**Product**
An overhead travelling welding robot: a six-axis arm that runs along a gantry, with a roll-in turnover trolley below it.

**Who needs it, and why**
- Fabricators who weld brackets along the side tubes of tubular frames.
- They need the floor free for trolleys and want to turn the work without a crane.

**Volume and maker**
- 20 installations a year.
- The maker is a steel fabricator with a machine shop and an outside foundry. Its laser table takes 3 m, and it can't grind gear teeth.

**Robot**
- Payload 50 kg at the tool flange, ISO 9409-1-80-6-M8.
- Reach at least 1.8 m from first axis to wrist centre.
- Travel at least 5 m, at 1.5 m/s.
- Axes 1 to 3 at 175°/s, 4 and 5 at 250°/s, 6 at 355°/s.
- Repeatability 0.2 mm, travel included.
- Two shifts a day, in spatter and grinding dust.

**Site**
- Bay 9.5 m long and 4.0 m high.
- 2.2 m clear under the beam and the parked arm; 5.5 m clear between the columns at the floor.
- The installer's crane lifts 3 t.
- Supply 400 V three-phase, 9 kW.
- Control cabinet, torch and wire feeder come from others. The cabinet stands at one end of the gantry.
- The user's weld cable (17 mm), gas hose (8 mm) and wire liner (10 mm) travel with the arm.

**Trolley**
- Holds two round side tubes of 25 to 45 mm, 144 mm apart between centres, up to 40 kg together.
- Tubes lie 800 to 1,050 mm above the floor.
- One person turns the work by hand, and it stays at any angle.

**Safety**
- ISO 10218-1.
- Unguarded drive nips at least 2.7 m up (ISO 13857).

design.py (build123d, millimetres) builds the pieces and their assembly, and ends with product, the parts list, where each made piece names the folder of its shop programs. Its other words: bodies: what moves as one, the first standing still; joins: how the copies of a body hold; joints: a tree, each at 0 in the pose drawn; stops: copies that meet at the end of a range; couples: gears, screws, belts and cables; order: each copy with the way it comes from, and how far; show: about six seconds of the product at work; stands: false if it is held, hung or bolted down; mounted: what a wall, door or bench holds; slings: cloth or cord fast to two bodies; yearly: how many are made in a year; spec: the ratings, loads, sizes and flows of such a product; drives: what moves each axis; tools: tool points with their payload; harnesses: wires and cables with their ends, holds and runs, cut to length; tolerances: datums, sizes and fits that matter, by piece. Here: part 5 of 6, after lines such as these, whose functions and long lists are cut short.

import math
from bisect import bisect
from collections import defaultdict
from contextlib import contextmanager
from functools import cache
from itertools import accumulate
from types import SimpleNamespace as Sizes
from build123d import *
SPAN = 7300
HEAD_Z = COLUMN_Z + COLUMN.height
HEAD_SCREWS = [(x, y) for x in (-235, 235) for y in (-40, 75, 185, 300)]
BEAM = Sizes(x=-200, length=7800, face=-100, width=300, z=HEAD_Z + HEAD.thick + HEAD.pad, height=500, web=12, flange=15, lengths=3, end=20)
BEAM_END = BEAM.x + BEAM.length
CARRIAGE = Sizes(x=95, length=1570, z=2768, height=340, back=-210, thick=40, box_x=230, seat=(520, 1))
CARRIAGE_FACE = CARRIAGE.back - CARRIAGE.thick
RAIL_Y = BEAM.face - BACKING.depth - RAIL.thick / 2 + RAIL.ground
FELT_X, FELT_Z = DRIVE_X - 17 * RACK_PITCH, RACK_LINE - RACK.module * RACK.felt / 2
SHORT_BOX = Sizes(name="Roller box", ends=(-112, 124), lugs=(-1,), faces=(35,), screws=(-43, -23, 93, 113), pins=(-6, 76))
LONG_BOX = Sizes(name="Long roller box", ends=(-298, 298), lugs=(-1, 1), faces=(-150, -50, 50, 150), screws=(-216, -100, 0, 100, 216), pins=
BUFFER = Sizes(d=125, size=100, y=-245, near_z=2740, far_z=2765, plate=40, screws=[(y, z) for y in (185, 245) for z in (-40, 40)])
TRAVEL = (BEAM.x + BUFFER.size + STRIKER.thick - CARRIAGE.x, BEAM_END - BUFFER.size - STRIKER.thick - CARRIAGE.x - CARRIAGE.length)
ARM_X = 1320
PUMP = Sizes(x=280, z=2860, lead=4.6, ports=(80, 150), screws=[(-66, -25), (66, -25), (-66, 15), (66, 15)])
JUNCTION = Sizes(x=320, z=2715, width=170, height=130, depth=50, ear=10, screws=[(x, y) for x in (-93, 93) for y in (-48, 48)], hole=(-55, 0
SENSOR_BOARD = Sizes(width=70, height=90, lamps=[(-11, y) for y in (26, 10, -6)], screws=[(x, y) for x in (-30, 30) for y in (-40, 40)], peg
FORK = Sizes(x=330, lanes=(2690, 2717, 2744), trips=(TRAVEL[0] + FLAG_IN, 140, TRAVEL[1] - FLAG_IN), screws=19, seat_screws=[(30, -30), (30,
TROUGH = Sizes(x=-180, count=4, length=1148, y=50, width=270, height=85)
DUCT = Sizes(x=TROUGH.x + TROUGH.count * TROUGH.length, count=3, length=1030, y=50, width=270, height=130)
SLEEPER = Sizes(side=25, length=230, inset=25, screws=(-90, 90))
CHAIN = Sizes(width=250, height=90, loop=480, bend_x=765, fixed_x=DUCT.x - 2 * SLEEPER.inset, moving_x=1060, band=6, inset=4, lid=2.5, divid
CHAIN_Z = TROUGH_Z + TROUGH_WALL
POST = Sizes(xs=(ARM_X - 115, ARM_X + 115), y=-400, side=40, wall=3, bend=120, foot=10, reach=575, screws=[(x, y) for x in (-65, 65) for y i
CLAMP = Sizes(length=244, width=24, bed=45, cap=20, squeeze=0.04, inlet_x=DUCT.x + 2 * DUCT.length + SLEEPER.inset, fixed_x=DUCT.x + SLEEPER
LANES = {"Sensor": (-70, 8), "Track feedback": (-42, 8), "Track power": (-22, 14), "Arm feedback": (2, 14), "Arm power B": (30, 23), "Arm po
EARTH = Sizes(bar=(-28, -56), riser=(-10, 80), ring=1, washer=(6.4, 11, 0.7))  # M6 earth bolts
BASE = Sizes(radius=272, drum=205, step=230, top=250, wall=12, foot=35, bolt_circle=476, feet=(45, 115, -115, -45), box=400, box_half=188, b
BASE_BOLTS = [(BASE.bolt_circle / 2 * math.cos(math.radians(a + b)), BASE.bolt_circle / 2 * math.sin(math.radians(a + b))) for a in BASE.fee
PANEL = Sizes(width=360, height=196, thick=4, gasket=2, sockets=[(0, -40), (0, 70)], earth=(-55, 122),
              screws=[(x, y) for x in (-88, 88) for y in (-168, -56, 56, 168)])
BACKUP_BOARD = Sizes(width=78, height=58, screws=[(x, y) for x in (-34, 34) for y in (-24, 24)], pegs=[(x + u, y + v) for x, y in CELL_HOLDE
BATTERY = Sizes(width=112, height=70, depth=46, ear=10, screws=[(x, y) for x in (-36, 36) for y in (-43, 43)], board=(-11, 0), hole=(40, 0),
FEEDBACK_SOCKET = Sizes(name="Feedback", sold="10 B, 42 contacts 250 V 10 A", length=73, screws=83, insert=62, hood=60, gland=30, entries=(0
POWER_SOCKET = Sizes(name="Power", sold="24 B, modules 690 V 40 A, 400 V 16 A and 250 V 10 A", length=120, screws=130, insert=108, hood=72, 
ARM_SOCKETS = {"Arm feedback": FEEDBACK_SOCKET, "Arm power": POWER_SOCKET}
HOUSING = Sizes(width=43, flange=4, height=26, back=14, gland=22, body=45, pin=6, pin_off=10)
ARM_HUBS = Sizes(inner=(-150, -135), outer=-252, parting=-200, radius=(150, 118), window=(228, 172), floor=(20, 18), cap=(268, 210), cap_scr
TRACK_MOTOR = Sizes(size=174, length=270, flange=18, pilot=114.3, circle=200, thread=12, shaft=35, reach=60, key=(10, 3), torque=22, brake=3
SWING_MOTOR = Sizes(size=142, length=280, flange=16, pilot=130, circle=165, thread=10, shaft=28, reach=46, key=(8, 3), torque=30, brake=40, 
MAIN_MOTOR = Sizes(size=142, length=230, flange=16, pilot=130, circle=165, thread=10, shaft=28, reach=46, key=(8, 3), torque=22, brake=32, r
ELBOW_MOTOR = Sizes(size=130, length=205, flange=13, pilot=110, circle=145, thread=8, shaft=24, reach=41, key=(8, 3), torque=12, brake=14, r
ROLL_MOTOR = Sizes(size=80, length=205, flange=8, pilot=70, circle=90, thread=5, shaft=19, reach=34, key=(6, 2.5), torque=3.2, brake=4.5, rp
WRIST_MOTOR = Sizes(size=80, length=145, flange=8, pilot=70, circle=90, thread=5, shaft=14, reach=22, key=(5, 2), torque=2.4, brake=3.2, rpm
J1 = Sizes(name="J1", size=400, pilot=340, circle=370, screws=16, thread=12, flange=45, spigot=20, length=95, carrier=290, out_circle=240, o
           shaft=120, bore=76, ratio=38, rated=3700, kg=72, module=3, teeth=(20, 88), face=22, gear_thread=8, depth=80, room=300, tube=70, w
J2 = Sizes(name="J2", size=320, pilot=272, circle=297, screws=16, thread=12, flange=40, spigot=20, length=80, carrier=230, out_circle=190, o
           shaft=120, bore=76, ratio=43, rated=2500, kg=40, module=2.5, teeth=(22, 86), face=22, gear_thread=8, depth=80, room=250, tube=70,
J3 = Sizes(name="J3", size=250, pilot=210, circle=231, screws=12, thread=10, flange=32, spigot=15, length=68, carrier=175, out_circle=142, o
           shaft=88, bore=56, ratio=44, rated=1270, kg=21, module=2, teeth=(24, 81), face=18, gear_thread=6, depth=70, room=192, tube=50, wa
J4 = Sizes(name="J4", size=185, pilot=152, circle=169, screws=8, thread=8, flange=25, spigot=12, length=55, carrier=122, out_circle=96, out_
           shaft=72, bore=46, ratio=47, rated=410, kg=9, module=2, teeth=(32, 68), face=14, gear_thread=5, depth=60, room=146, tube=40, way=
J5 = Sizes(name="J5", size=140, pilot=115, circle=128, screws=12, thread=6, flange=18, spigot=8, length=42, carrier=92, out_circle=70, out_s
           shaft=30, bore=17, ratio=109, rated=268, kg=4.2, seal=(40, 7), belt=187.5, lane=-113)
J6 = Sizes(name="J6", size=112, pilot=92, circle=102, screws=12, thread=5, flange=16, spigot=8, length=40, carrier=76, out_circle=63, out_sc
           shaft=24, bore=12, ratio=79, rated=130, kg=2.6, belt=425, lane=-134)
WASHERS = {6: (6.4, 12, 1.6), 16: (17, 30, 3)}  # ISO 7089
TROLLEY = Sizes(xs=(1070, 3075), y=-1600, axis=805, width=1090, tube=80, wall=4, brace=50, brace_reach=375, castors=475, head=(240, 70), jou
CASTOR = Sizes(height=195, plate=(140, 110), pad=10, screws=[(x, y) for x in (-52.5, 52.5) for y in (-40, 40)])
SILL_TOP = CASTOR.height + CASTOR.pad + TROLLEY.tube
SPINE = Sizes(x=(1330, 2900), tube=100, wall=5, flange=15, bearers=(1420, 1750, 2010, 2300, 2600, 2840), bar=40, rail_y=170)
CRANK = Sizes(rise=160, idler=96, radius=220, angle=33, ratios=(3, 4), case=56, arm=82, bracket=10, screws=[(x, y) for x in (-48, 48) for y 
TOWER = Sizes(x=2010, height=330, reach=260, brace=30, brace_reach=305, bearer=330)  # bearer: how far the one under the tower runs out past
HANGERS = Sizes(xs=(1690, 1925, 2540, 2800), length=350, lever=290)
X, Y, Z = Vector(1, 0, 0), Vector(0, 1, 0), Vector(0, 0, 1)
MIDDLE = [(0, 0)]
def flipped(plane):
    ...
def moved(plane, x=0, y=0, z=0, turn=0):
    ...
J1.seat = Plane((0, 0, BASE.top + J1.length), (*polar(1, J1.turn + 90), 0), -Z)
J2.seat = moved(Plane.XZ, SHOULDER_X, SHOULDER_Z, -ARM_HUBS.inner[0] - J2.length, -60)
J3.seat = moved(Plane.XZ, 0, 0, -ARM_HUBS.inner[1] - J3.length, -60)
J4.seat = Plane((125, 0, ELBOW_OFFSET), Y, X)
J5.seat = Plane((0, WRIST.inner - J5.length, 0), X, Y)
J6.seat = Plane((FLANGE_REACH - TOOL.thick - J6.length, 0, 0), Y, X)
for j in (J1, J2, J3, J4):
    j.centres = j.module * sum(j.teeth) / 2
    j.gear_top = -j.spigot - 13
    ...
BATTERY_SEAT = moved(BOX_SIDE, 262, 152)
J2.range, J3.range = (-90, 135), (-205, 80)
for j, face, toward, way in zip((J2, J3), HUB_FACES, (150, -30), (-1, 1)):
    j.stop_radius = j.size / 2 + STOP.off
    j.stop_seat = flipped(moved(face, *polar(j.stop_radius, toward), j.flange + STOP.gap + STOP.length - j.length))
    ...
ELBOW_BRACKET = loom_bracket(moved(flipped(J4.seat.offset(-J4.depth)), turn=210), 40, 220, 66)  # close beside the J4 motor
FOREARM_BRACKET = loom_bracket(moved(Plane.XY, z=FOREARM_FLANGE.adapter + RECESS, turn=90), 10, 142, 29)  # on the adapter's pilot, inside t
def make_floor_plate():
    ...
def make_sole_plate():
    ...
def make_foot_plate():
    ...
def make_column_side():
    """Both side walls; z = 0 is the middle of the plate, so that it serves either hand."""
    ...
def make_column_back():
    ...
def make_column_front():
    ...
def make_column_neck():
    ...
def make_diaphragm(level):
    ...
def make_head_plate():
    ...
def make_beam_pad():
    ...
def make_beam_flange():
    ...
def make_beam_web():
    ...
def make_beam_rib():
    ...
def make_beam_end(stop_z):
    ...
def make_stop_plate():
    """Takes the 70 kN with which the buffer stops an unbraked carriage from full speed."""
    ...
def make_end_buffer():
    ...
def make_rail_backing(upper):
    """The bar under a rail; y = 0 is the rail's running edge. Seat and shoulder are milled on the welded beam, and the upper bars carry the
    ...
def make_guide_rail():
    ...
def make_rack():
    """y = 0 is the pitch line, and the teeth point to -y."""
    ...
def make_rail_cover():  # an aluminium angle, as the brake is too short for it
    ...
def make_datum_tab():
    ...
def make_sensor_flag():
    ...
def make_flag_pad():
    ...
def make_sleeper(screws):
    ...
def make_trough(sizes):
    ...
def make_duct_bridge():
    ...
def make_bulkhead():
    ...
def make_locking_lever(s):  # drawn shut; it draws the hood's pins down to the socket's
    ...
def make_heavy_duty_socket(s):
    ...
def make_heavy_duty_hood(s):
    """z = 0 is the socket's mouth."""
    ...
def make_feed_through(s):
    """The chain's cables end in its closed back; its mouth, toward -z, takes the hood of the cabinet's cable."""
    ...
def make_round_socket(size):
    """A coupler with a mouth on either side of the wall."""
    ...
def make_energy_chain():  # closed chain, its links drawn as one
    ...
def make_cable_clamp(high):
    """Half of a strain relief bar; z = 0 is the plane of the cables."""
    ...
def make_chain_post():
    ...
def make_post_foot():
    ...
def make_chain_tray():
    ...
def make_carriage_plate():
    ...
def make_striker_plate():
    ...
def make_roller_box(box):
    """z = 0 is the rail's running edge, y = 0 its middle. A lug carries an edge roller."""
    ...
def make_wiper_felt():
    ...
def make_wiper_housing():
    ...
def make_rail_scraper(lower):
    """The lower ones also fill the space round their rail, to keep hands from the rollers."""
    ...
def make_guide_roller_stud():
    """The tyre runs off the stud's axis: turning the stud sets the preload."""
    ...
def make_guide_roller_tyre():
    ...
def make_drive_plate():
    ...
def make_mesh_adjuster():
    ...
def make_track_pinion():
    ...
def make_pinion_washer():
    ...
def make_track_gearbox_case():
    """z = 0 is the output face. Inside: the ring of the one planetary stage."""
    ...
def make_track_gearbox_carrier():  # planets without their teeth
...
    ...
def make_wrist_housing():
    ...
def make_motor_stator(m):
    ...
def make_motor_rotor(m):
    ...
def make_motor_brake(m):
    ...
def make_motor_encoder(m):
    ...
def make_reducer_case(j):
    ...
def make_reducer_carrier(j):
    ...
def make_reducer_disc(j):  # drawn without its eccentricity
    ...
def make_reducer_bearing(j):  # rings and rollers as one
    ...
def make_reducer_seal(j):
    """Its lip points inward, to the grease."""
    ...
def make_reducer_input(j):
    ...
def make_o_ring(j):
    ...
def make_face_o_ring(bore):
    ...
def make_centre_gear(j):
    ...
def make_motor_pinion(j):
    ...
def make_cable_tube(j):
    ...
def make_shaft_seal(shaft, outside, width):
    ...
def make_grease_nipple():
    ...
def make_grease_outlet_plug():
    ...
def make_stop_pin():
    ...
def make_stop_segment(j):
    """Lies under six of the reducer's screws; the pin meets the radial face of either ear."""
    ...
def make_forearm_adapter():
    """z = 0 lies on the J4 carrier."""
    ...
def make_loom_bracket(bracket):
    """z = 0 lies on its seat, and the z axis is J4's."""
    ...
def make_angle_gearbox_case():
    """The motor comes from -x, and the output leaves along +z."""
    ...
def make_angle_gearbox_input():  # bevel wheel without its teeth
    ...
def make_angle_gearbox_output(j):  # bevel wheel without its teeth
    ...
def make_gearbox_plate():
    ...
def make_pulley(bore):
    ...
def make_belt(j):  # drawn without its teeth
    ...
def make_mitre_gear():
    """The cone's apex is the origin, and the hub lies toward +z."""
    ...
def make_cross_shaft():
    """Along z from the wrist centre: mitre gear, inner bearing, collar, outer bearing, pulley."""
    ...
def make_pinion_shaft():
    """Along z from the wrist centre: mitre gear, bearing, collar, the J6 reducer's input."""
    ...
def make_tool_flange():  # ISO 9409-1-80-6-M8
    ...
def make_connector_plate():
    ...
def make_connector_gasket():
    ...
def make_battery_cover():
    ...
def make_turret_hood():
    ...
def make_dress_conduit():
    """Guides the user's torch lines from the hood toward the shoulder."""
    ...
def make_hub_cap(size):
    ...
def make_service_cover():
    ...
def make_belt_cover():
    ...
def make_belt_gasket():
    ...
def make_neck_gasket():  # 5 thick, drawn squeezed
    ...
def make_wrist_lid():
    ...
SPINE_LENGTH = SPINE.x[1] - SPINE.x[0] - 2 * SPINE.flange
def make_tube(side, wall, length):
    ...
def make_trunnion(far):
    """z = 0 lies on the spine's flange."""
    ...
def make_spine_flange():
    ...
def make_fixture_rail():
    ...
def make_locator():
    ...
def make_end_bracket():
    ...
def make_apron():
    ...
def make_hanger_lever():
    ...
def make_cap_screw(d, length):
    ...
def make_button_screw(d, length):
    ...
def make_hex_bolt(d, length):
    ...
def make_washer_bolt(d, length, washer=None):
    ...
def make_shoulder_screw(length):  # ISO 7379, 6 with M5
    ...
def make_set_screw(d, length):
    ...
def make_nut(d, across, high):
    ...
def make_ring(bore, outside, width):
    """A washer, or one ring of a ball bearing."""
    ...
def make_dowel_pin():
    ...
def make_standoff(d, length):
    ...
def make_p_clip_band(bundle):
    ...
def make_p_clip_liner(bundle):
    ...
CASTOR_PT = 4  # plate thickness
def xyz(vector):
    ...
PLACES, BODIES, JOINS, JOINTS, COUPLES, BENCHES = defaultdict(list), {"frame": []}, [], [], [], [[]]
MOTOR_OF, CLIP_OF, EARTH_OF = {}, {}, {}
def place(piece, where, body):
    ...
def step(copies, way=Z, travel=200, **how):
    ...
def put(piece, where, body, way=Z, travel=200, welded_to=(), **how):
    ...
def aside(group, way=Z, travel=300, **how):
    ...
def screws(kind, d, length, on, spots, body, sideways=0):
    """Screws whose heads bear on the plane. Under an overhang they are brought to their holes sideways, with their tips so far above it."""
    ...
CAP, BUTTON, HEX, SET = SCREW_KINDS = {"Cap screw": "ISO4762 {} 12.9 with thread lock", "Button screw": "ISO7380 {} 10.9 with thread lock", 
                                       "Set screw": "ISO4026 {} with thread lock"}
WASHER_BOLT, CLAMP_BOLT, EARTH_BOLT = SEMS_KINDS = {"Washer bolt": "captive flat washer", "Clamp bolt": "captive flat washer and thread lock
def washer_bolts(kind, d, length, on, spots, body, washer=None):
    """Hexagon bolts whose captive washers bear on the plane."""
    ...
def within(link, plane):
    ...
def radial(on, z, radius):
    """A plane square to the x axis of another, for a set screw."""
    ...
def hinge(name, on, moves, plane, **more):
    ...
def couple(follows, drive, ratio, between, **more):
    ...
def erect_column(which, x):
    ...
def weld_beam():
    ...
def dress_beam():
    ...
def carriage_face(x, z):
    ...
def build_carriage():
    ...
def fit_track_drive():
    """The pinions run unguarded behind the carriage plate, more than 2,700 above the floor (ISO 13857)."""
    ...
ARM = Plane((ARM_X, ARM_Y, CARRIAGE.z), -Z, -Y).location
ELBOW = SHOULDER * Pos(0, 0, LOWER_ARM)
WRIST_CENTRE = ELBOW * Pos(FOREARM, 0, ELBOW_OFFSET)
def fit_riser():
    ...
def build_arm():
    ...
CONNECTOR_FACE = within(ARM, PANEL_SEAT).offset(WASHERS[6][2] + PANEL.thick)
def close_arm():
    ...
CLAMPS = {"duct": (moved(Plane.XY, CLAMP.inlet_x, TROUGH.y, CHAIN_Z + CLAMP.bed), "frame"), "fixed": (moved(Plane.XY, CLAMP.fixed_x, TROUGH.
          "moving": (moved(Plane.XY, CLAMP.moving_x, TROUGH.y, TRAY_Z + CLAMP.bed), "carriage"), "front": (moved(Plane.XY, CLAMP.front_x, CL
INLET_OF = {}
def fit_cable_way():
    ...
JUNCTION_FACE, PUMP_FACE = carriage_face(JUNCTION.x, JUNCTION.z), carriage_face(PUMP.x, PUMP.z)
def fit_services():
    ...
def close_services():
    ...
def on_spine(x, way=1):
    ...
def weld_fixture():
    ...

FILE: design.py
def build_trestle(x, inward):
    sill = put("Trolley sill", Plane((x, TROLLEY.y - TROLLEY.width / 2, SILL_TOP - TROLLEY.tube / 2), X, Y), "frame")
    post = put("Trolley post", Pos(x, TROLLEY.y, SILL_TOP), "frame", welded_to=[sill])
    head = put("Trolley head", on_spine(x + inward * TROLLEY.head[0] / 2, -inward), "frame", welded_to=[post])
    if inward < 0:
        put("Gearbox bracket", on_spine(x + TROLLEY.head[0] / 2), "frame", X, welded_to=[head])
    pads = [moved(Plane.XY, x, TROLLEY.y + side * TROLLEY.castors, CASTOR.height, 90 - 90 * inward) for side in (-1, 1)]
    for side, pad in zip((-1, 1), pads):
        put("Trolley brace", Plane((x, TROLLEY.y + side * (TROLLEY.tube / 2 + TROLLEY.brace_reach), SILL_TOP), Z + Y * side, Z - Y * side), "frame", Z + Y * side, welded_to=[sill, post])
        put("Castor pad", pad, "frame", -Z, welded_to=[sill])
    for side, pad in zip((-1, 1), pads):
        JOINS.append([put("Tube plug", Plane((x, TROLLEY.y + side * TROLLEY.width / 2, SILL_TOP - TROLLEY.tube / 2), X, Y * side), "frame", Y * side, 60), sill, "press"])
        JOINS.append([put("Trunnion bush", on_spine(x + side * TROLLEY.head[0] / 2, side), "frame", X * side, 60), head, "press"])
        step([place(f"Castor {part}", moved(pad, turn=180), "frame") for part in ("plate", "fork", "wheel", "pedal")], -Z)
        under = flipped(pad).offset(CASTOR_PT)
        for spot in CASTOR.screws:
            put("Nut M10", moved(under, *spot), "frame", under.from_local_coords(spot) - under.origin, 40)
        screws(CAP, 10, 25, pad.offset(CASTOR.pad), CASTOR.screws, "frame")


def build_trolley():
    weld_fixture()
    for x, inward in zip(TROLLEY.xs, (1, -1)):
        with aside(f"trestle at {x}", -X * inward, 500):
            build_trestle(x, inward)
    end = on_spine(TROLLEY.xs[1] + TROLLEY.head[0] / 2 + CRANK.bracket)
    middle, handle = moved(end, 0, CRANK.idler), moved(end, 0, CRANK.rise, turn=CRANK.angle)
    case, hub, idler, crank = step([place("Turnover gearbox case", end, "frame"), place("Turnover gearbox hub", end, "fixture"),
                                    place("Turnover gearbox idler", middle, "crank idler"), place("Turnover crank", handle, "crank")], X)
    screws(CAP, 8, 20, flipped(end).offset(CRANK.bracket), CRANK.screws, "frame", sideways=0.5)
    for collar in (on_spine(TROLLEY.xs[0] - TROLLEY.head[0] / 2 - 2.3, -1), moved(end, z=CRANK.case + 0.3, turn=180)):  # keep the trestles on their trunnions
        put("Set collar", collar, "fixture", collar.z_dir, 40)
        screws(SET, 10, 12, radial(collar, 9, TROLLEY.journal / 2 + 12), MIDDLE, "fixture")
    hinge("fixture", "frame", "fixture", on_spine(TROLLEY.xs[1]), holds_by=[case, hub])  # held by the gearbox's load brake
    hinge("crank idler", "frame", "crank idler", middle.offset(CRANK.case / 2))
    hinge("crank", "frame", "crank", handle.offset(CRANK.case / 2), holds_by=[case, crank])
    couple("crank idler", "fixture", -CRANK.ratios[0], [idler, hub], unit=True)
    couple("crank", "crank idler", -CRANK.ratios[1], [crank, idler], unit=True)


JOINTS.append({"name": "track", "type": "slide", "on": "frame", "moves": "carriage", "at": [ARM_X, RAIL_Y, CARRIAGE.z], "axis": [1, 0, 0], "range": list(TRAVEL)})
# Each range is the axis's own, from the pose as drawn; the controller also keeps the arm off itself, the beam and the trolley.
hinge("J1", "carriage", "turret", flipped(within(ARM, J1.seat)), range=[-180, 180])
hinge("J2", "turret", "lower arm", flipped(within(ARM, J2.seat)), range=list(J2.range))
hinge("J3", "lower arm", "elbow", flipped(within(ELBOW, J3.seat)), range=list(J3.range))
hinge("J4", "elbow", "forearm", within(ELBOW, J4.seat), range=[-360, 360])
hinge("J5", "forearm", "wrist", within(WRIST_CENTRE, J5.seat), range=[-125, 125])
hinge("J6", "wrist", "flange", within(WRIST_CENTRE, J6.seat), range=[-360, 360])

# Each weldment is drilled in line and painted before anything is screwed to it
erect_column("Near", 0)
erect_column("Far", SPAN)
with aside("beam"):
    weld_beam()
    dress_beam()
for x in (0, SPAN):
    washer_bolts(WASHER_BOLT, 16, 50, Plane((x, 0, HEAD_Z), -X, -Z), HEAD_SCREWS, "frame")
with aside("carriage", -X, 2200):
    build_carriage()
for x, z, way in ((BEAM.x - BUFFER.plate, BUFFER.near_z, -1), (BEAM_END, BUFFER.far_z, 1)):
    stop = moved(Plane.YZ, BUFFER.y, z, x)
    outside = Plane(stop.offset(BUFFER.plate * (way > 0)).origin, Y, X * way)
    with aside(f"end stop at {x}", X * way):
        put("Stop plate", stop, "frame")
        put("End buffer", flipped(outside).offset(BUFFER.plate), "frame", -X * way, 40)
    screws(CAP, 16, 60, outside, BUFFER.screws, "frame")
fit_track_drive()
fit_riser()
with aside("arm", -Y):
    build_arm()
screws(CAP, 20, 70, Plane(ARM).offset(BASE.foot), BASE_BOLTS, "carriage", sideways=4)
close_arm()
fit_services()
fit_cable_way()
close_services()
with aside("trolley", -Y + X, 3000):
    build_trolley()


# ---------------------------------------------------------------- Wiring
# The controller stands in a cabinet of its own, with the mains switch, a fuse for each rail, the stop circuit, seven servo drives and an energy store for their peaks; its cables end at the bulkhead.
# Rails: 400 V three-phase from each drive (track 20 A, J1 25 A, J2 18 A, J3 9 A, J4 3 A, J5 and J6 2.5 A); 24 V, 1 A from each drive's brake output;
# 5 V, 0.15 A from each drive's encoder input, of which 2.5 % is lost on the way to J5; 24 V, 1 A from the cabinet's I/O for the sensor board;
# 3.6 V, 0.2 mA from the backup board's cells, whose 5.2 Ah last three years with the controller off. The track's encoder has its cell on its drive.
# Track motor and brake: "Track power". Its encoder: "Track feedback". Motors and brakes of J1 and J4: "Arm power A"; of J2, J3, J5 and J6: "Arm power B"; then "Arm loom".
# Their encoders: "Arm feedback", then "Arm loom". Home and limit forks: their leads, the sensor board, "Sensor". Grease pump: Q1 of the sensor board, "Pump".
# Earth: each motor has its own core; the building's conductor ends on the earth bar, from where "Earth" runs to the arm's base, "Earth strap" on to the carriage, and "Plate strap" to the connector plate.
MOTOR_WIRES = {"track": (4, 19), "J1": (6, 23), "J2": (2.5, 15.5), "J3": (1.5, 8), "J4": (0.5, 3), "J5": (0.5, 2.5), "J6": (0.5, 2.2)}  # mm2, and the amps that lift the axis's rated load through its gearing
CHAIN_WIRES = {"J1": 10, "J2": 6, "J3": 2.5, "J4": 0.75}  # thicker where several motors share a jacket
POWER_AXES = {"Arm power A": ("J1", "J4"), "Arm power B": ("J2", "J3", "J5", "J6")}
DATA_PAIR = ("2x0.14 PTFE screened twisted pair, torsion-rated robot cable", 2.2)  # miniature, with a served screen; its diameter
ARM_AXES = [j.name for j in (J1, J2, J3, J4, J5, J6)]
IN_CHAIN = [2 * DUCT.length, 4645]  # along the duct, and from clamp to clamp through the chain
FREE_LENGTHS = {
    "Arm loom": [240, 230, 370, 710, 210, 125, 165, 230, 165, 215, 180, 635, 1055, 130, 135, 165, 105, 110, 310, 512, 180, 85, 80, 110, 235, 230],
    "Arm feedback": [1027, *IN_CHAIN, 390, 590], "Arm power A": [1024, *IN_CHAIN, 480, 570], "Arm power B": [1024, *IN_CHAIN, 445, 635],
    "Track power": [1030, *IN_CHAIN, 355, 1030], "Track feedback": [1035, *IN_CHAIN, 320, 1030],
    "Sensor": [1035, *IN_CHAIN, 284, 590, 405, 415, 300, 36], "Earth": [1095, *IN_CHAIN, 510, 580], "Earth strap": [340], "Plate strap": [122], "Pump": [265, 36], "Grease line": [405],
}


def power_cores(axis, size=None):
    """Net, mm2, colour and amps of a motor's phases, earth and brake."""
    size, amps = size or MOTOR_WIRES[axis][0], MOTOR_WIRES[axis][1]
    return [*((f"{axis} {phase}", size, colour, amps) for phase, colour in zip("UVW", ("brown", "black", "grey"))), (f"{axis} PE", size, "green-yellow", 0),
            (f"{axis} brake +24V", 0.5, "red", 1), (f"{axis} brake 0V", 0.5, "blue", 1)]


def encoder_cores(axis, supply):
    return [(f"{axis} {net}", supply if "V" in net else 0.14, colour, amps) for net, colour, amps in (("+5V", "brown", 0.15), ("0V", "white", 0.15), ("data+", "green", 0.02), ("data-", "yellow", 0.02))]


def backup_cores(prefix=""):
    return [(prefix + net, 0.14, colour, 0.001) for net, colour in (("VBAT", "red"), ("GND", "black"))]


def cable(kind, d, start, end, cores, pins=None):
    """pins: each core's pin at the start and at the end, unless both count from 1."""
    pins = pins or [(k + 1, k + 1) for k in range(len(cores))]
    return {"kind": kind, "d": d, "from": start, "to": end,
            "cores": [[net, str(a), str(b), f"{colour} {size} mm2", amps] for (a, b), (net, size, colour, amps) in zip(pins, cores)]}


def end_on(copy, by, mouth, **more):
    return {"on": copy, "by": by, "at": xyz(mouth.origin), "out": xyz(mouth.z_dir), "row": xyz(mouth.x_dir), **more}


def harness(name, after, ends, runs, holds=None, **contents):
    """Each run lists its ends, holds and points; its free lengths are filled in."""
    lengths = iter(FREE_LENGTHS.get(name, ()))
    for run in runs:
        via = run["via"] if isinstance(run, dict) else run
        via[:-1] = [item for stop in via[:-1] for item in ([stop, next(lengths, 0)] if isinstance(stop, str) else [stop])]
    return {"name": name, "after": after, "ends": ends, "holds": holds or {}, "runs": runs, **contents}


def through_chain(name, inlet, far_end, *way, holds=None, **contents):
    """From the bulkhead along the duct, through the chain and over the tray to the carriage."""
    lane = LANES[name][0]
    clamps = {hold: {"by": f"Cable clamp cap-{k + 1}", "at": xyz(moved(on, 0, lane).origin), "along": xyz(-on.x_dir), "after": f"Cable clamp cap-{k + 1}"}
              for k, (hold, (on, _)) in enumerate(CLAMPS.items())}
    runs = [["inlet", "duct"], {"via": ["duct", "fixed"], "in": "Cable duct-2"},
            {"via": ["fixed", [CHAIN.bend_x - (CHAIN.loop - CHAIN.height) / 2, TROUGH.y + lane, CHAIN_Z + CHAIN.loop / 2], "moving"], "chain": True},
            ["moving", "front", *way, "load"]]
    return harness(name, f"Cable clamp bed-{len(CLAMPS)}", {"inlet": inlet, "load": far_end}, runs, {**clamps, **(holds or {})}, **contents)


def robot_cable(cores):
    """A cable's name, from the number of its cores of each size."""
    sizes = [size for _, size, _, _ in cores]
    return " + ".join(f"{sizes.count(size)}x{size}" for size in sorted(set(sizes), reverse=True)) + " screened robot cable"


def chain_cable(name, by, cores, far_end, *way, holds=None):
    socket, mouth = INLET_OF[name]
    return through_chain(name, end_on(socket, by, mouth, keyed="coding pins"), far_end, *way, holds=holds, cables=[cable(robot_cable(cores), LANES[name][1], "inlet", "load", cores)])


def arm_cable(name, k, entry, cores, pins, **rating):
    """From one gland of a feed-through to the same gland of its hood."""
    housing, s = list(ARM_SOCKETS.items())[k]
    feed_through, back = INLET_OF[housing]
    top = moved(CONNECTOR_FACE, *PANEL.sockets[k], HOUSING.height + s.hood + HOUSING.gland)
    ends = [end_on(on, "heavy-duty", moved(face, s.entries[entry]), drawn=plug, keyed="its size", **rating)
            for on, face, plug in (("Bulkhead-1", back, feed_through), (f"{s.name} socket-1", top, f"{s.name} hood-1"))]
    return through_chain(name, *ends, cables=[cable(robot_cable(cores), LANES[name][1], "inlet", "load", cores, pins)])


def feedback_cable():
    """Each encoder has six contacts in the hood; the last two carry its battery line inside the arm and take no core."""
    cores = [core for axis in ARM_AXES for core in encoder_cores(axis, 0.75)]
    pins = [(6 * k + n,) * 2 for k in range(len(ARM_AXES)) for n in range(1, 5)]
    return arm_cable("Arm feedback", 0, 0, cores, pins, amps=10, mm2=2.5)


def power_cable(name, entry):
    """Each motor keeps its six contacts in the hood, whichever cable brings them."""
    cores = [core for axis in POWER_AXES[name] for core in power_cores(axis, CHAIN_WIRES.get(axis))]
    pins = [(6 * ARM_AXES.index(axis) + n,) * 2 for axis in POWER_AXES[name] for n in range(1, 7)]
    return arm_cable(name, 1, entry, cores, pins, amps=40, mm2=10)


def in_arm(*points):
    return [xyz((ARM * Pos(point)).position) for point in points]


def arm_loom():
    """One loom of fine-stranded single wires and thin screened pairs, through the hollow shafts of J1 to J4.

    Between the two clips of a joint they lie side by side, unbound and greased, so that each twists by itself; the clips are shut with the joint at the middle of its range.
    Where such a stretch comes into the open, a wide aramid braid lies loosely over it against spatter, fast at the outer clip only. All the rest is in a closed sleeve.
    """
    ends = {"cells": {"board": "Encoder backup board-1", "ref": "J1"}}
    for s, spot in zip(ARM_SOCKETS.values(), PANEL.sockets):
        back = flipped(moved(CONNECTOR_FACE, *spot, -HOUSING.back))
        pins = {str(n + 1): xyz(back.from_local_coords((s.insert / 13 * (n // 3 - 5.5), 10 * (n % 3 - 1)))) for n in range(36)}
        ends[s.name.lower()] = end_on(f"{s.name} socket-1", "spring", back, pins=pins)  # crimped contacts that click into the insert
    wires, cables = [], []
    for k, axis in enumerate(ARM_AXES):
        motor = MOTOR_OF[axis]
        plugs = ("Micro-Fit 2x3", "Micro-Fit 2x4") if motor.sizes is WRIST_MOTOR else (f"M{motor.sizes.plug}", "M12 8")
        for name, by, mouth in zip((axis, f"{axis} encoder"), plugs, motor.sockets):
            ends[name] = end_on(motor.stator, by, mouth, keyed="by the length of its branch")
        wires += [[net, f"power.{6 * k + n}", f"{axis}.{n}", f"{size} mm2 PTFE flex 600 V {colour}", amps] for n, (net, size, colour, amps) in enumerate(power_cores(axis), 1)]
        wires += [[net, f"cells.{k + 1 + 6 * n}", f"feedback.{6 * k + 5 + n}", f"{size} mm2 PTFE flex 600 V {colour}", amps] for n, (net, size, colour, amps) in enumerate(backup_cores())]
        cores = dict(enumerate(encoder_cores(axis, 0.34) + backup_cores(), 1))
        pair = {n: cores.pop(n) for n in (3, 4)}
        wires += [[net, f"feedback.{6 * k + n}", f"{axis} encoder.{n}", f"{size} mm2 PTFE flex 600 V {colour}", amps] for n, (net, size, colour, amps) in cores.items()]
        cables.append(cable(*DATA_PAIR, "feedback", f"{axis} encoder", pair.values(), [(6 * k + n, n) for n in pair]))
    holds = {name: CLIP_OF[name] for name in ("base", "turret", "shoulder", "lower arm", "elbow", "J4 rear", "J4 front", "forearm")}
    for name, at, along in (("J1 fork", (268, 140, 630), Y), ("J2 fork", (225, 150, 385), Y), ("J3 fork", (320, 135, 1465), -Z), ("neck", (755, -120, 1575), -Z)):
        holds[name] = {"at": in_arm(at)[0], "along": xyz(along)}
    for stop in (holds["forearm"], *(ends[name] for name in ("J5", "J5 encoder", "J6", "J6 encoder"))):
        stop["after"] = "@forearm"  # the forearm goes on over the loom's end, once the clip inside it is shut
    runs = [["power", "base"], ["feedback", "base"], ["cells", *in_arm(*(BATTERY_SEAT.from_local_coords((*BATTERY.hole, z)) for z in (25, -8, -45))), "feedback"],
            {"via": ["base", *in_arm((-50, 0, 105), (0, 0, 170), (0, 0, 240), (0, 0, 460), (45, 15, 520)), "turret"]},
            ["turret", *in_arm((215, 60, 560)), "J1 fork", *in_arm((260, 205, 612)), "J1"], ["J1 fork", *in_arm((240, 210, 650)), "J1 encoder"],
            ["turret", *in_arm((215, 85, 490)), "J2 fork", *in_arm((265, 150, 350)), "J2"], ["J2 fork", *in_arm((262, 180, 340)), "J2 encoder"],
            ["turret", *in_arm((205, 34, 570)), "shoulder"],
            {"via": ["shoulder", *in_arm((225, 60, 735), (290, 110, 725), (320, 90, 660), (320, 10, 640), (320, -160, 640), (318, -215, 660)), "lower arm"], "cover": "braid"},
            {"via": ["lower arm", *in_arm((320, -205, 850), (320, -205, 1150), (320, -215, 1290), (320, -150, 1340), (320, 6, 1340), (305, 70, 1338), (255, 110, 1360)), "elbow"], "cover": "braid"},
            ["elbow", *in_arm((258, 120, 1462)), "J3 fork", "J3"], ["J3 fork", "J3 encoder"], ["elbow", "J4"], ["elbow", "J4 encoder"],
            ["elbow", *in_arm((205, 105, 1475), (135, 70, 1510), (100, 30, 1540), (120, 0, 1565)), "J4 rear"],
            {"via": ["J4 rear", *in_arm((380, 0, 1565), (530, 0, 1565)), "J4 front"], "cover": "braid"},
            ["J4 front", *in_arm((702, -20, 1566), (708, -90, 1570), (725, -115, 1573)), "neck"],
            ["neck", "J6"], ["neck", "J6 encoder"], ["neck", "forearm", *in_arm((970, -122, 1600)), "J5"], ["forearm", *in_arm((970, -122, 1604)), "J5 encoder"]]
    return harness("Arm loom", "@forearm loom bracket", ends, [run if isinstance(run, dict) else {"via": run, "cover": "sleeve"} for run in runs], holds, wires=wires, cables=cables)


def on_sensor_board(ref):
    return {"board": "Sensor board-1", "ref": ref, "keyed": "label"}


def fork_lead(k, net):
    z, hole = FORK.lanes[k], JUNCTION.x + JUNCTION.hole[0]
    across = (z + JUNCTION.z * 2) / 3
    return harness(f"Fork {k + 1}", "Sensor board-1", {"fork": end_on(f"Optical fork-{k + 1}", "lead", Plane((FORK.x - 3.5, CARRIAGE.back + 22, z), Z, -X)), "board": on_sensor_board(f"J{3 - k}")},
                   [{"via": ["fork", [hole + 16, CARRIAGE.back + 18, across], [hole, CARRIAGE.back - 12, across], [hole, CARRIAGE_FACE - 22, across], [hole + 20, CARRIAGE_FACE - 42, across + 4], "board"], "dressed": True}],
                   cables=[cable("3x0.14 cable", 3.5, "fork", "board", [("+24V", 0.14, "brown", 0.02), (net, 0.14, "black", 0.01), ("GND", 0.14, "blue", 0.03)])])


PUMP_PORTS = [Plane(PUMP_FACE.from_local_coords((64, -5, z)), Z, X) for z in PUMP.ports]
SENSOR_CORES = [(net, 0.34, colour, amps) for net, colour, amps in (("GND", "blue", 1), ("PUMP_ON", "white", 0.01), ("LIMIT_NEAR", "black", 0.01), ("HOME", "grey", 0.01), ("LIMIT_FAR", "pink", 0.01), ("+24V_IN", "brown", 1))]
TRACK_PLUGS = [end_on(MOTOR_OF["track"].stator, by, mouth) for by, mouth in zip(("M23", "M12 8"), MOTOR_OF["track"].sockets)]
EARTH_WIRE = "6 mm2 flex green-yellow"

HARNESSES = [
    arm_loom(),
    feedback_cable(),
    *(power_cable(name, entry) for entry, name in enumerate(POWER_AXES)),
    chain_cable("Track power", "M23", power_cores("track"), TRACK_PLUGS[0], [1340, -420, 3490], [1160, -560, 3330], [1020, -600, 2990]),
    chain_cable("Track feedback", "M12 8", encoder_cores("track", 0.5) + backup_cores("track "), TRACK_PLUGS[1], [1310, -420, 3490], [1130, -570, 3330], [990, -634, 2990]),
    chain_cable("Sensor", "M12 8", SENSOR_CORES, on_sensor_board("J5"), [1280, -400, 3490], [1200, -470, 3420], [1170, -440, 3290], "post", [1120, -370, 2960], "carriage 1", "carriage 0", [510, -280, 2820], "grommet",
                holds={"post": {"tie": "Chain post-1", "at": [POST.xs[0] - POST.side / 2 - 4, POST.y, 3150], "along": [0, 0, 1]}, "grommet": CLIP_OF["Sensor grommet"],
                       **{name: CLIP_OF[name] for name in ("carriage 0", "carriage 1")}}),
    through_chain("Earth", {**EARTH_OF["beam"], "after": EARTH_OF["beam"]["on"]}, EARTH_OF["arm"], wires=[["PE", "inlet.1", "load.1", EARTH_WIRE]]),
    harness("Earth strap", EARTH_OF["carriage"]["on"], {"arm": EARTH_OF["arm strap"], "carriage": EARTH_OF["carriage"]}, [["arm", [1535, -410, 3030], "carriage"]], wires=[["PE", "arm.1", "carriage.1", EARTH_WIRE]]),
    harness("Plate strap", EARTH_OF["plate strap"]["on"], {"arm": EARTH_OF["plate strap"], "plate": EARTH_OF["plate"]}, [["arm", [1522, -548, 3178], [1505, -572, 3180], "plate"]], wires=[["PE", "arm.1", "plate.1", EARTH_WIRE]]),
    *(fork_lead(k, net) for k, net in enumerate(("LIMIT_NEAR", "HOME", "LIMIT_FAR"))),
    harness("Pump", "Lubrication pump-1", {"pump": end_on("Lubrication pump-1", "lead", PUMP_PORTS[0]), "board": on_sensor_board("J4")}, [["pump", [400, -330, 2820], [450, -290, 2720], "grommet", "board"]], {"grommet": CLIP_OF["Pump grommet"]},
            cables=[cable("2x0.34 cable", PUMP.lead, "pump", "board", [("+24V", 0.34, "brown", 0.85), ("PUMP", 0.34, "blue", 0.85)])]),
    harness("Grease line", "Lubrication pump-1", {"pump": end_on("Lubrication pump-1", "fitting", PUMP_PORTS[1]), "axle": end_on("Felt pinion axle-1", "fitting", carriage_face(FELT_X, FELT_Z).offset(16))},
            [["pump", [580, -390, 2830], "axle"]], cables=[{"kind": "PU hose 6x4", "d": 6, "from": "pump", "to": "axle"}]),
]

# ---------------------------------------------------------------- Assembly
if __name__ == "__main__":
    def copies(name, piece):
        return [where * piece for where in PLACES[name]]

    assembly = Compound(children=[
        *copies("Floor plate", make_floor_plate()),  # Floor plate
        *copies("Sole plate", make_sole_plate()),  # Sole plate
        *copies("Washer bolt M16x50", make_washer_bolt(16, 50)),  # Washer bolt M16x50
        *copies("Near foot plate", make_foot_plate()),  # Near foot plate
        *copies("Near column side", make_column_side()),  # Near column side
        *copies("Near column back", make_column_back()),  # Near column back
        *copies("Lower diaphragm", make_diaphragm(0)),  # Lower diaphragm
        *copies("Upper diaphragm", make_diaphragm(1)),  # Upper diaphragm
        *copies("Near column front", make_column_front()),  # Near column front
        *copies("Near column neck", make_column_neck()),  # Near column neck
        *copies("Near head plate", make_head_plate()),  # Near head plate
        *copies("Hex bolt M24x70", make_hex_bolt(24, 70)),  # Hex bolt M24x70
        *copies("Nut M24", make_nut(24, 36, 21.5)),  # Nut M24
        *copies("Hex bolt M24x55", make_hex_bolt(24, 55)),  # Hex bolt M24x55
        *copies("Far foot plate", make_foot_plate()),  # Far foot plate
        *copies("Far column side", make_column_side()),  # Far column side
        *copies("Far column back", make_column_back()),  # Far column back
        *copies("Far column front", make_column_front()),  # Far column front
        *copies("Far column neck", make_column_neck()),  # Far column neck
        *copies("Far head plate", make_head_plate()),  # Far head plate
        *copies("Beam flange", make_beam_flange()),  # Beam flange
        *copies("Beam web", make_beam_web()),  # Beam web
        *copies("Near beam end", make_beam_end(BUFFER.near_z)),  # Near beam end
        *copies("Beam rib", make_beam_rib()),  # Beam rib
        *copies("Far beam end", make_beam_end(BUFFER.far_z)),  # Far beam end
        *copies("Beam pad", make_beam_pad()),  # Beam pad
        *copies("Rack backing", make_rail_backing(True)),  # Rack backing
        *copies("Lower rail backing", make_rail_backing(False)),  # Lower rail backing
        *copies("Sleeper", make_sleeper(SLEEPER.screws)),  # Sleeper
        *copies("Earth bar", make_sleeper(SLEEPER.screws + EARTH.bar)),  # Earth bar
        *copies("Flag pad", make_flag_pad()),  # Flag pad
        *copies("Rack", make_rack()),  # Rack
        *copies("Cap screw M8x35", make_cap_screw(8, 35)),  # Cap screw M8x35
        *copies("Dowel pin", make_dowel_pin()),  # Dowel pin
        *copies("Guide rail", make_guide_rail()),  # Guide rail
        *copies("Cap screw M12x30", make_cap_screw(12, 30)),  # Cap screw M12x30
        *copies("Sensor flag", make_sensor_flag()),  # Sensor flag
        *copies("Button screw M5x10", make_button_screw(5, 10)),  # Button screw M5x10
        *copies("Rail cover", make_rail_cover()),  # Rail cover
        *copies("Button screw M6x12", make_button_screw(6, 12)),  # Button screw M6x12
        *copies("Datum tab", make_datum_tab()),  # Datum tab
        *copies("Button screw M6x16", make_button_screw(6, 16)),  # Button screw M6x16
        *copies("Carriage plate", make_carriage_plate()),  # Carriage plate
        *copies("Roller box", make_roller_box(SHORT_BOX)),  # Roller box
        *copies("Roller nut", make_nut(20, 30, 10)),  # Roller nut
        *copies("Guide roller stud", make_guide_roller_stud()),  # Guide roller stud
        *copies("Guide roller tyre", make_guide_roller_tyre()),  # Guide roller tyre
        *copies("Wiper housing", make_wiper_housing()),  # Wiper housing
        *copies("Wiper felt", make_wiper_felt()),  # Wiper felt
        *copies("Rail scraper", make_rail_scraper(False)),  # Rail scraper
        *copies("Lower rail scraper", make_rail_scraper(True)),  # Lower rail scraper
        *copies("Button screw M5x20", make_button_screw(5, 20)),  # Button screw M5x20
        *copies("Cap screw M12x45", make_cap_screw(12, 45)),  # Cap screw M12x45
        *copies("Long roller box", make_roller_box(LONG_BOX)),  # Long roller box
        *copies("Striker plate", make_striker_plate()),  # Striker plate
        *copies("Cap screw M10x20", make_cap_screw(10, 20)),  # Cap screw M10x20
        *copies("Sensor seat", make_sensor_seat()),  # Sensor seat
        *copies("Cap screw M5x20", make_cap_screw(5, 20)),  # Cap screw M5x20
        *copies("Optical fork", make_optical_fork()),  # Optical fork
        *copies("Cap screw M3x10", make_cap_screw(3, 10)),  # Cap screw M3x10
        *copies("Felt pinion axle", make_felt_pinion_axle()),  # Felt pinion axle
        *copies("Felt pinion", make_felt_pinion()),  # Felt pinion
        *copies("Nut M12", make_nut(12, 18, 10.8)),  # Nut M12
        *copies("Stop plate", make_stop_plate()),  # Stop plate
        *copies("End buffer", make_end_buffer()),  # End buffer
        *copies("Cap screw M16x60", make_cap_screw(16, 60)),  # Cap screw M16x60
        *copies("Track gearbox case", make_track_gearbox_case()),  # Track gearbox case
        *copies("Track gearbox carrier", make_track_gearbox_carrier()),  # Track gearbox carrier
        *copies("Track gearbox sun", make_track_gearbox_sun()),  # Track gearbox sun
        *copies("Track motor stator", make_motor_stator(TRACK_MOTOR)),  # Track motor stator
        *copies("Track motor rotor", make_motor_rotor(TRACK_MOTOR)),  # Track motor rotor
        *copies("Track motor brake", make_motor_brake(TRACK_MOTOR)),  # Track motor brake
        *copies("Track motor encoder", make_motor_encoder(TRACK_MOTOR)),  # Track motor encoder
        *copies("Cap screw M12x35", make_cap_screw(12, 35)),  # Cap screw M12x35
        *copies("Drive plate", make_drive_plate()),  # Drive plate
        *copies("Cap screw M10x25", make_cap_screw(10, 25)),  # Cap screw M10x25
        *copies("Track pinion", make_track_pinion()),  # Track pinion
        *copies("Pinion washer", make_pinion_washer()),  # Pinion washer
        *copies("Washer bolt M16x45", make_washer_bolt(16, 45)),  # Washer bolt M16x45
        *copies("Mesh adjuster", make_mesh_adjuster()),  # Mesh adjuster
        *copies("Hex bolt M10x80", make_hex_bolt(10, 80)),  # Hex bolt M10x80
        *copies("Nut M10", make_nut(10, 16, 8.4)),  # Nut M10
        *copies("Cap screw M10x35", make_cap_screw(10, 35)),  # Cap screw M10x35
        *copies("Riser foot", make_riser_foot()),  # Riser foot
        *copies("Riser shelf", make_riser_shelf()),  # Riser shelf
        *copies("Riser side", make_riser_side()),  # Riser side
        *copies("Arm plate", make_arm_plate()),  # Arm plate
        *copies("Arm base", make_arm_base()),  # Arm base
        *copies("Turret", make_turret()),  # Turret
        *copies("Shaft seal 70", make_shaft_seal(J1.tube, *J1.seal)),  # Shaft seal 70
        *copies("J2 reducer input", make_reducer_input(J2)),  # J2 reducer input
        *copies("J2 reducer carrier", make_reducer_carrier(J2)),  # J2 reducer carrier
        *copies("J2 reducer case", make_reducer_case(J2)),  # J2 reducer case
        *copies("J2 reducer disc", make_reducer_disc(J2)),  # J2 reducer disc
        *copies("J2 reducer bearing", make_reducer_bearing(J2)),  # J2 reducer bearing
        *copies("J2 reducer seal", make_reducer_seal(J2)),  # J2 reducer seal
        *copies("J2 O-ring", make_o_ring(J2)),  # J2 O-ring
        *copies("J2 centre gear", make_centre_gear(J2)),  # J2 centre gear
        *copies("Cap screw M8x25", make_cap_screw(8, 25)),  # Cap screw M8x25
        *copies("Cap screw M12x55", make_cap_screw(12, 55)),  # Cap screw M12x55
        *copies("J2 stop segment", make_stop_segment(J2)),  # J2 stop segment
        *copies("Cap screw M12x70", make_cap_screw(12, 70)),  # Cap screw M12x70
        *copies("J2 cable tube", make_cable_tube(J2)),  # J2 cable tube
        *copies("Face O-ring 130", make_face_o_ring(130)),  # Face O-ring 130
        *copies("Main motor stator", make_motor_stator(MAIN_MOTOR)),  # Main motor stator
        *copies("Main motor rotor", make_motor_rotor(MAIN_MOTOR)),  # Main motor rotor
        *copies("Main motor brake", make_motor_brake(MAIN_MOTOR)),  # Main motor brake
        *copies("Main motor encoder", make_motor_encoder(MAIN_MOTOR)),  # Main motor encoder
        *copies("J2 motor pinion", make_motor_pinion(J2)),  # J2 motor pinion
        *copies("Set screw M6x8", make_set_screw(6, 8)),  # Set screw M6x8
        *copies("Cap screw M10x30", make_cap_screw(10, 30)),  # Cap screw M10x30
        *copies("Grease nipple", make_grease_nipple()),  # Grease nipple
        *copies("Grease outlet plug", make_grease_outlet_plug()),  # Grease outlet plug
        *copies("Standoff M6x10", make_standoff(6, 10)),  # Standoff M6x10
        *copies("P-clip band 18", make_p_clip_band(18)),  # P-clip band 18
        *copies("P-clip liner 18", make_p_clip_liner(18)),  # P-clip liner 18
        *copies("Button screw M6x10", make_button_screw(6, 10)),  # Button screw M6x10
        *copies("P-clip band 12", make_p_clip_band(12)),  # P-clip band 12
        *copies("P-clip liner 12", make_p_clip_liner(12)),  # P-clip liner 12
        *copies("J1 reducer input", make_reducer_input(J1)),  # J1 reducer input
        *copies("J1 reducer carrier", make_reducer_carrier(J1)),  # J1 reducer carrier
        *copies("J1 reducer case", make_reducer_case(J1)),  # J1 reducer case
        *copies("J1 reducer disc", make_reducer_disc(J1)),  # J1 reducer disc
        *copies("J1 reducer bearing", make_reducer_bearing(J1)),  # J1 reducer bearing
        *copies("J1 reducer seal", make_reducer_seal(J1)),  # J1 reducer seal
        *copies("J1 O-ring", make_o_ring(J1)),  # J1 O-ring
        *copies("J1 centre gear", make_centre_gear(J1)),  # J1 centre gear
        *copies("Cap screw M12x60", make_cap_screw(12, 60)),  # Cap screw M12x60
        *copies("J1 cable tube", make_cable_tube(J1)),  # J1 cable tube
        *copies("Swing motor stator", make_motor_stator(SWING_MOTOR)),  # Swing motor stator
        *copies("Swing motor rotor", make_motor_rotor(SWING_MOTOR)),  # Swing motor rotor
        *copies("Swing motor brake", make_motor_brake(SWING_MOTOR)),  # Swing motor brake
        *copies("Swing motor encoder", make_motor_encoder(SWING_MOTOR)),  # Swing motor encoder
        *copies("J1 motor pinion", make_motor_pinion(J1)),  # J1 motor pinion
        *copies("Cap screw M16x50", make_cap_screw(16, 50)),  # Cap screw M16x50
        *copies("Standoff M6x100", make_standoff(6, 100)),  # Standoff M6x100
        *copies("Lower arm", make_lower_arm()),  # Lower arm
        *copies("Stop pin", make_stop_pin()),  # Stop pin
        *copies("Cap screw M16x45", make_cap_screw(16, 45)),  # Cap screw M16x45
        *copies("Standoff M6x40", make_standoff(6, 40)),  # Standoff M6x40
        *copies("Elbow housing", make_elbow_housing()),  # Elbow housing
        *copies("Shaft seal 50", make_shaft_seal(J3.tube, *J3.seal)),  # Shaft seal 50
        *copies("J3 reducer input", make_reducer_input(J3)),  # J3 reducer input
        *copies("J3 reducer carrier", make_reducer_carrier(J3)),  # J3 reducer carrier
        *copies("J3 reducer case", make_reducer_case(J3)),  # J3 reducer case
        *copies("J3 reducer disc", make_reducer_disc(J3)),  # J3 reducer disc
        *copies("J3 reducer bearing", make_reducer_bearing(J3)),  # J3 reducer bearing
        *copies("J3 reducer seal", make_reducer_seal(J3)),  # J3 reducer seal
        *copies("J3 O-ring", make_o_ring(J3)),  # J3 O-ring
        *copies("J3 centre gear", make_centre_gear(J3)),  # J3 centre gear
        *copies("Cap screw M6x20", make_cap_screw(6, 20)),  # Cap screw M6x20
        *copies("Cap screw M10x45", make_cap_screw(10, 45)),  # Cap screw M10x45
        *copies("J3 stop segment", make_stop_segment(J3)),  # J3 stop segment
        *copies("Cap screw M10x60", make_cap_screw(10, 60)),  # Cap screw M10x60
        *copies("J3 cable tube", make_cable_tube(J3)),  # J3 cable tube
        *copies("Face O-ring 110", make_face_o_ring(110)),  # Face O-ring 110
        *copies("Elbow motor stator", make_motor_stator(ELBOW_MOTOR)),  # Elbow motor stator
        *copies("Elbow motor rotor", make_motor_rotor(ELBOW_MOTOR)),  # Elbow motor rotor
        *copies("Elbow motor brake", make_motor_brake(ELBOW_MOTOR)),  # Elbow motor brake
        *copies("Elbow motor encoder", make_motor_encoder(ELBOW_MOTOR)),  # Elbow motor encoder
        *copies("J3 motor pinion", make_motor_pinion(J3)),  # J3 motor pinion
        *copies("Shaft seal 40", make_shaft_seal(J4.tube, *J4.seal)),  # Shaft seal 40
        *copies("J4 reducer input", make_reducer_input(J4)),  # J4 reducer input
        *copies("J4 reducer carrier", make_reducer_carrier(J4)),  # J4 reducer carrier
        *copies("J4 reducer case", make_reducer_case(J4)),  # J4 reducer case
        *copies("J4 reducer disc", make_reducer_disc(J4)),  # J4 reducer disc
        *copies("J4 reducer bearing", make_reducer_bearing(J4)),  # J4 reducer bearing
        *copies("J4 reducer seal", make_reducer_seal(J4)),  # J4 reducer seal
        *copies("J4 O-ring", make_o_ring(J4)),  # J4 O-ring
        *copies("J4 centre gear", make_centre_gear(J4)),  # J4 centre gear
        *copies("Cap screw M5x12", make_cap_screw(5, 12)),  # Cap screw M5x12
        *copies("J4 cable tube", make_cable_tube(J4)),  # J4 cable tube
        *copies("Face O-ring 70", make_face_o_ring(70)),  # Face O-ring 70
        *copies("Roll motor stator", make_motor_stator(ROLL_MOTOR)),  # Roll motor stator
        *copies("Roll motor rotor", make_motor_rotor(ROLL_MOTOR)),  # Roll motor rotor
        *copies("Roll motor brake", make_motor_brake(ROLL_MOTOR)),  # Roll motor brake
        *copies("Roll motor encoder", make_motor_encoder(ROLL_MOTOR)),  # Roll motor encoder
        *copies("J4 motor pinion", make_motor_pinion(J4)),  # J4 motor pinion
        *copies("Cap screw M5x16", make_cap_screw(5, 16)),  # Cap screw M5x16
        *copies("Service cover", make_service_cover()),  # Service cover
        *copies("Forearm adapter", make_forearm_adapter()),  # Forearm adapter
        *copies("Elbow loom bracket", make_loom_bracket(ELBOW_BRACKET)),  # Elbow loom bracket
        *copies("Forearm loom bracket", make_loom_bracket(FOREARM_BRACKET)),  # Forearm loom bracket
        *copies("Cap screw M4x10", make_cap_screw(4, 10)),  # Cap screw M4x10
        *copies("Forearm", make_forearm()),  # Forearm
        *copies("Shaft seal 30", make_shaft_seal(J5.shaft, *J5.seal)),  # Shaft seal 30
        *copies("J5 reducer input", make_reducer_input(J5)),  # J5 reducer input
        *copies("J5 reducer carrier", make_reducer_carrier(J5)),  # J5 reducer carrier
        *copies("J5 reducer case", make_reducer_case(J5)),  # J5 reducer case
        *copies("J5 reducer disc", make_reducer_disc(J5)),  # J5 reducer disc
        *copies("J5 reducer bearing", make_reducer_bearing(J5)),  # J5 reducer bearing
        *copies("J5 reducer seal", make_reducer_seal(J5)),  # J5 reducer seal
        *copies("J5 O-ring", make_o_ring(J5)),  # J5 O-ring
        *copies("Cap screw M6x30", make_cap_screw(6, 30)),  # Cap screw M6x30
        *copies("Wrist housing", make_wrist_housing()),  # Wrist housing
        *copies("Bearing 6001 inner ring", make_ring(12, 17.1, 8)),  # Bearing 6001 inner ring
        *copies("Bearing 6001 outer ring", make_ring(17.2, 28, 8)),  # Bearing 6001 outer ring
        *copies("Pulley bore 30", make_pulley(J5.shaft)),  # Pulley bore 30
        *copies("Set screw M5x12", make_set_screw(5, 12)),  # Set screw M5x12
        *copies("Cross shaft", make_cross_shaft()),  # Cross shaft
        *copies("Bearing 6801 inner ring", make_ring(12, 14.9, 5)),  # Bearing 6801 inner ring
        *copies("Bearing 6801 outer ring", make_ring(15, 21, 5)),  # Bearing 6801 outer ring
        *copies("Pulley bore 12", make_pulley(12)),  # Pulley bore 12
        *copies("Mitre gear", make_mitre_gear()),  # Mitre gear
        *copies("Gear washer", make_ring(5.3, 15, 1.2)),  # Gear washer
        *copies("Pinion shaft", make_pinion_shaft()),  # Pinion shaft
        *copies("Set screw M4x6", make_set_screw(4, 6)),  # Set screw M4x6
        *copies("J6 reducer input", make_reducer_input(J6)),  # J6 reducer input
        *copies("J6 reducer carrier", make_reducer_carrier(J6)),  # J6 reducer carrier
        *copies("J6 reducer case", make_reducer_case(J6)),  # J6 reducer case
        *copies("J6 reducer disc", make_reducer_disc(J6)),  # J6 reducer disc
        *copies("J6 reducer bearing", make_reducer_bearing(J6)),  # J6 reducer bearing
        *copies("J6 reducer seal", make_reducer_seal(J6)),  # J6 reducer seal
        *copies("J6 O-ring", make_o_ring(J6)),  # J6 O-ring
        *copies("Cap screw M5x25", make_cap_screw(5, 25)),  # Cap screw M5x25
        *copies("Tool flange", make_tool_flange()),  # Tool flange
        *copies("Face O-ring 94", make_face_o_ring(94)),  # Face O-ring 94
        *copies("Wrist lid", make_wrist_lid()),  # Wrist lid
        *copies("Button screw M4x10", make_button_screw(4, 10)),  # Button screw M4x10
        *copies("Angle gearbox case", make_angle_gearbox_case()),  # Angle gearbox case
        *copies("Angle gearbox input", make_angle_gearbox_input()),  # Angle gearbox input
        *copies("J6 angle gearbox output", make_angle_gearbox_output(J6)),  # J6 angle gearbox output
        *copies("Wrist motor stator", make_motor_stator(WRIST_MOTOR)),  # Wrist motor stator
        *copies("Wrist motor rotor", make_motor_rotor(WRIST_MOTOR)),  # Wrist motor rotor
        *copies("Wrist motor brake", make_motor_brake(WRIST_MOTOR)),  # Wrist motor brake
        *copies("Wrist motor encoder", make_motor_encoder(WRIST_MOTOR)),  # Wrist motor encoder
        *copies("Gearbox plate", make_gearbox_plate()),  # Gearbox plate
        *copies("Button screw M5x12", make_button_screw(5, 12)),  # Button screw M5x12
        *copies("J5 angle gearbox output", make_angle_gearbox_output(J5)),  # J5 angle gearbox output
        *copies("J5 belt", make_belt(J5)),  # J5 belt
        *copies("J6 belt", make_belt(J6)),  # J6 belt
        *copies("P-clip band 8", make_p_clip_band(8)),  # P-clip band 8
        *copies("P-clip liner 8", make_p_clip_liner(8)),  # P-clip liner 8
        *copies("P-clip band 6", make_p_clip_band(6)),  # P-clip band 6
        *copies("P-clip liner 6", make_p_clip_liner(6)),  # P-clip liner 6
        *copies("Cap screw M20x70", make_cap_screw(20, 70)),  # Cap screw M20x70
        *copies("Connector gasket", make_connector_gasket()),  # Connector gasket
        *copies("Washer M6", make_ring(*WASHERS[6])),  # Washer M6
        *copies("Connector plate", make_connector_plate()),  # Connector plate
        *copies("Feedback socket", make_heavy_duty_socket(FEEDBACK_SOCKET)),  # Feedback socket
        *copies("Button screw M4x8", make_button_screw(4, 8)),  # Button screw M4x8
        *copies("Power socket", make_heavy_duty_socket(POWER_SOCKET)),  # Power socket
        *copies("Earth bolt M6x12", make_washer_bolt(6, 12, EARTH.washer)),  # Earth bolt M6x12
        *copies("Standoff M3x10", make_standoff(3, 10)),  # Standoff M3x10
        *copies("Encoder backup board", make_board(BACKUP_BOARD)),  # Encoder backup board
        *copies("Cap screw M3x8", make_cap_screw(3, 8)),  # Cap screw M3x8
        *copies("Battery cover", make_battery_cover()),  # Battery cover
        *copies("Shoulder screw 10", make_shoulder_screw(10)),  # Shoulder screw 10
        *copies("Turret hood", make_turret_hood()),  # Turret hood
        *copies("Shoulder screw 20", make_shoulder_screw(20)),  # Shoulder screw 20
        *copies("P-clip band 35", make_p_clip_band(35)),  # P-clip band 35
        *copies("P-clip liner 35", make_p_clip_liner(35)),  # P-clip liner 35
        *copies("Dress conduit", make_dress_conduit()),  # Dress conduit
        *copies("Shoulder cap", make_hub_cap(ARM_HUBS.cap[0])),  # Shoulder cap
        *copies("Elbow cap", make_hub_cap(ARM_HUBS.cap[1])),  # Elbow cap
        *copies("Neck gasket", make_neck_gasket()),  # Neck gasket
        *copies("Belt gasket", make_belt_gasket()),  # Belt gasket
        *copies("Belt cover", make_belt_cover()),  # Belt cover
        *copies("Cap screw M5x60", make_cap_screw(5, 60)),  # Cap screw M5x60
        *copies("Cable bush", make_cable_bush()),  # Cable bush
        *copies("Sensor grommet", make_cable_grommet(LANES["Sensor"][1])),  # Sensor grommet
        *copies("Pump grommet", make_cable_grommet(PUMP.lead)),  # Pump grommet
        *copies("Sensor board", make_board(SENSOR_BOARD)),  # Sensor board
        *copies("Lubrication pump", make_lubrication_pump()),  # Lubrication pump
        *copies("Cap screw M8x20", make_cap_screw(8, 20)),  # Cap screw M8x20
        *copies("Chain trough", make_trough(TROUGH)),  # Chain trough
        *copies("Middle chain trough", make_trough(TROUGH)),  # Middle chain trough
        *copies("Cable duct", make_trough(DUCT)),  # Cable duct
        *copies("Bulkhead", make_bulkhead()),  # Bulkhead
        *copies("Power feed-through", make_feed_through(POWER_SOCKET)),  # Power feed-through
        *copies("Feedback feed-through", make_feed_through(FEEDBACK_SOCKET)),  # Feedback feed-through
        *copies("Socket M23", make_round_socket(23)),  # Socket M23
        *copies("Socket nut M25", make_nut(25, 30, 4)),  # Socket nut M25
        *copies("Socket M12", make_round_socket(12)),  # Socket M12
        *copies("Socket nut M16", make_nut(16, 20, 4)),  # Socket nut M16
        *copies("Post foot", make_post_foot()),  # Post foot
        *copies("Chain post", make_chain_post()),  # Chain post
        *copies("Chain tray", make_chain_tray()),  # Chain tray
        *copies("Energy chain", make_energy_chain()),  # Energy chain
        *copies("Feedback hood", make_heavy_duty_hood(FEEDBACK_SOCKET)),  # Feedback hood
        *copies("Feedback lever", make_locking_lever(FEEDBACK_SOCKET)),  # Feedback lever
        *copies("Power hood", make_heavy_duty_hood(POWER_SOCKET)),  # Power hood
        *copies("Power lever", make_locking_lever(POWER_SOCKET)),  # Power lever
        *copies("Cable clamp bed", make_cable_clamp(CLAMP.bed)),  # Cable clamp bed
        *copies("Cable clamp cap", make_cable_clamp(CLAMP.cap)),  # Cable clamp cap
        *copies("Clamp bolt M6x80", make_washer_bolt(6, 80)),  # Clamp bolt M6x80
        *copies("Duct bridge", make_duct_bridge()),  # Duct bridge
        *copies("Nut M6", make_nut(6, 10, 5.2)),  # Nut M6
        *copies("Junction box", make_junction_box()),  # Junction box
        *copies("Light pipe", make_light_pipe()),  # Light pipe
        *copies("Set screw M10x30", make_set_screw(10, 30)),  # Set screw M10x30
        *copies("Guard post", make_guard_post()),  # Guard post
        *copies("Guard plate", make_guard_plate()),  # Guard plate

        *copies("Button screw M10x20", make_button_screw(10, 20)),  # Button screw M10x20
        *copies("Fixture spine", make_tube(SPINE.tube, SPINE.wall, SPINE_LENGTH)),  # Fixture spine
        *copies("Spine flange", make_spine_flange()),  # Spine flange
        *copies("Near trunnion", make_trunnion(False)),  # Near trunnion
        *copies("Far trunnion", make_trunnion(True)),  # Far trunnion
        *copies("Fixture bearer", make_tube(SPINE.bar, 3, 2 * SPINE.rail_y + SPINE.bar)),  # Fixture bearer
        *copies("Tower bearer", make_tube(SPINE.bar, 3, 2 * SPINE.rail_y + SPINE.bar + TOWER.bearer)),  # Tower bearer
        *copies("Fixture rail", make_fixture_rail()),  # Fixture rail
        *copies("Locator", make_locator()),  # Locator
        *copies("Hanger", make_tube(SPINE.bar, 3, HANGERS.length)),  # Hanger
        *copies("End bracket", make_end_bracket()),  # End bracket
        *copies("Apron", make_apron()),  # Apron
        *copies("Hanger lever", make_hanger_lever()),  # Hanger lever
        *copies("Tower", make_tube(SPINE.bar, 3, TOWER.height)),  # Tower
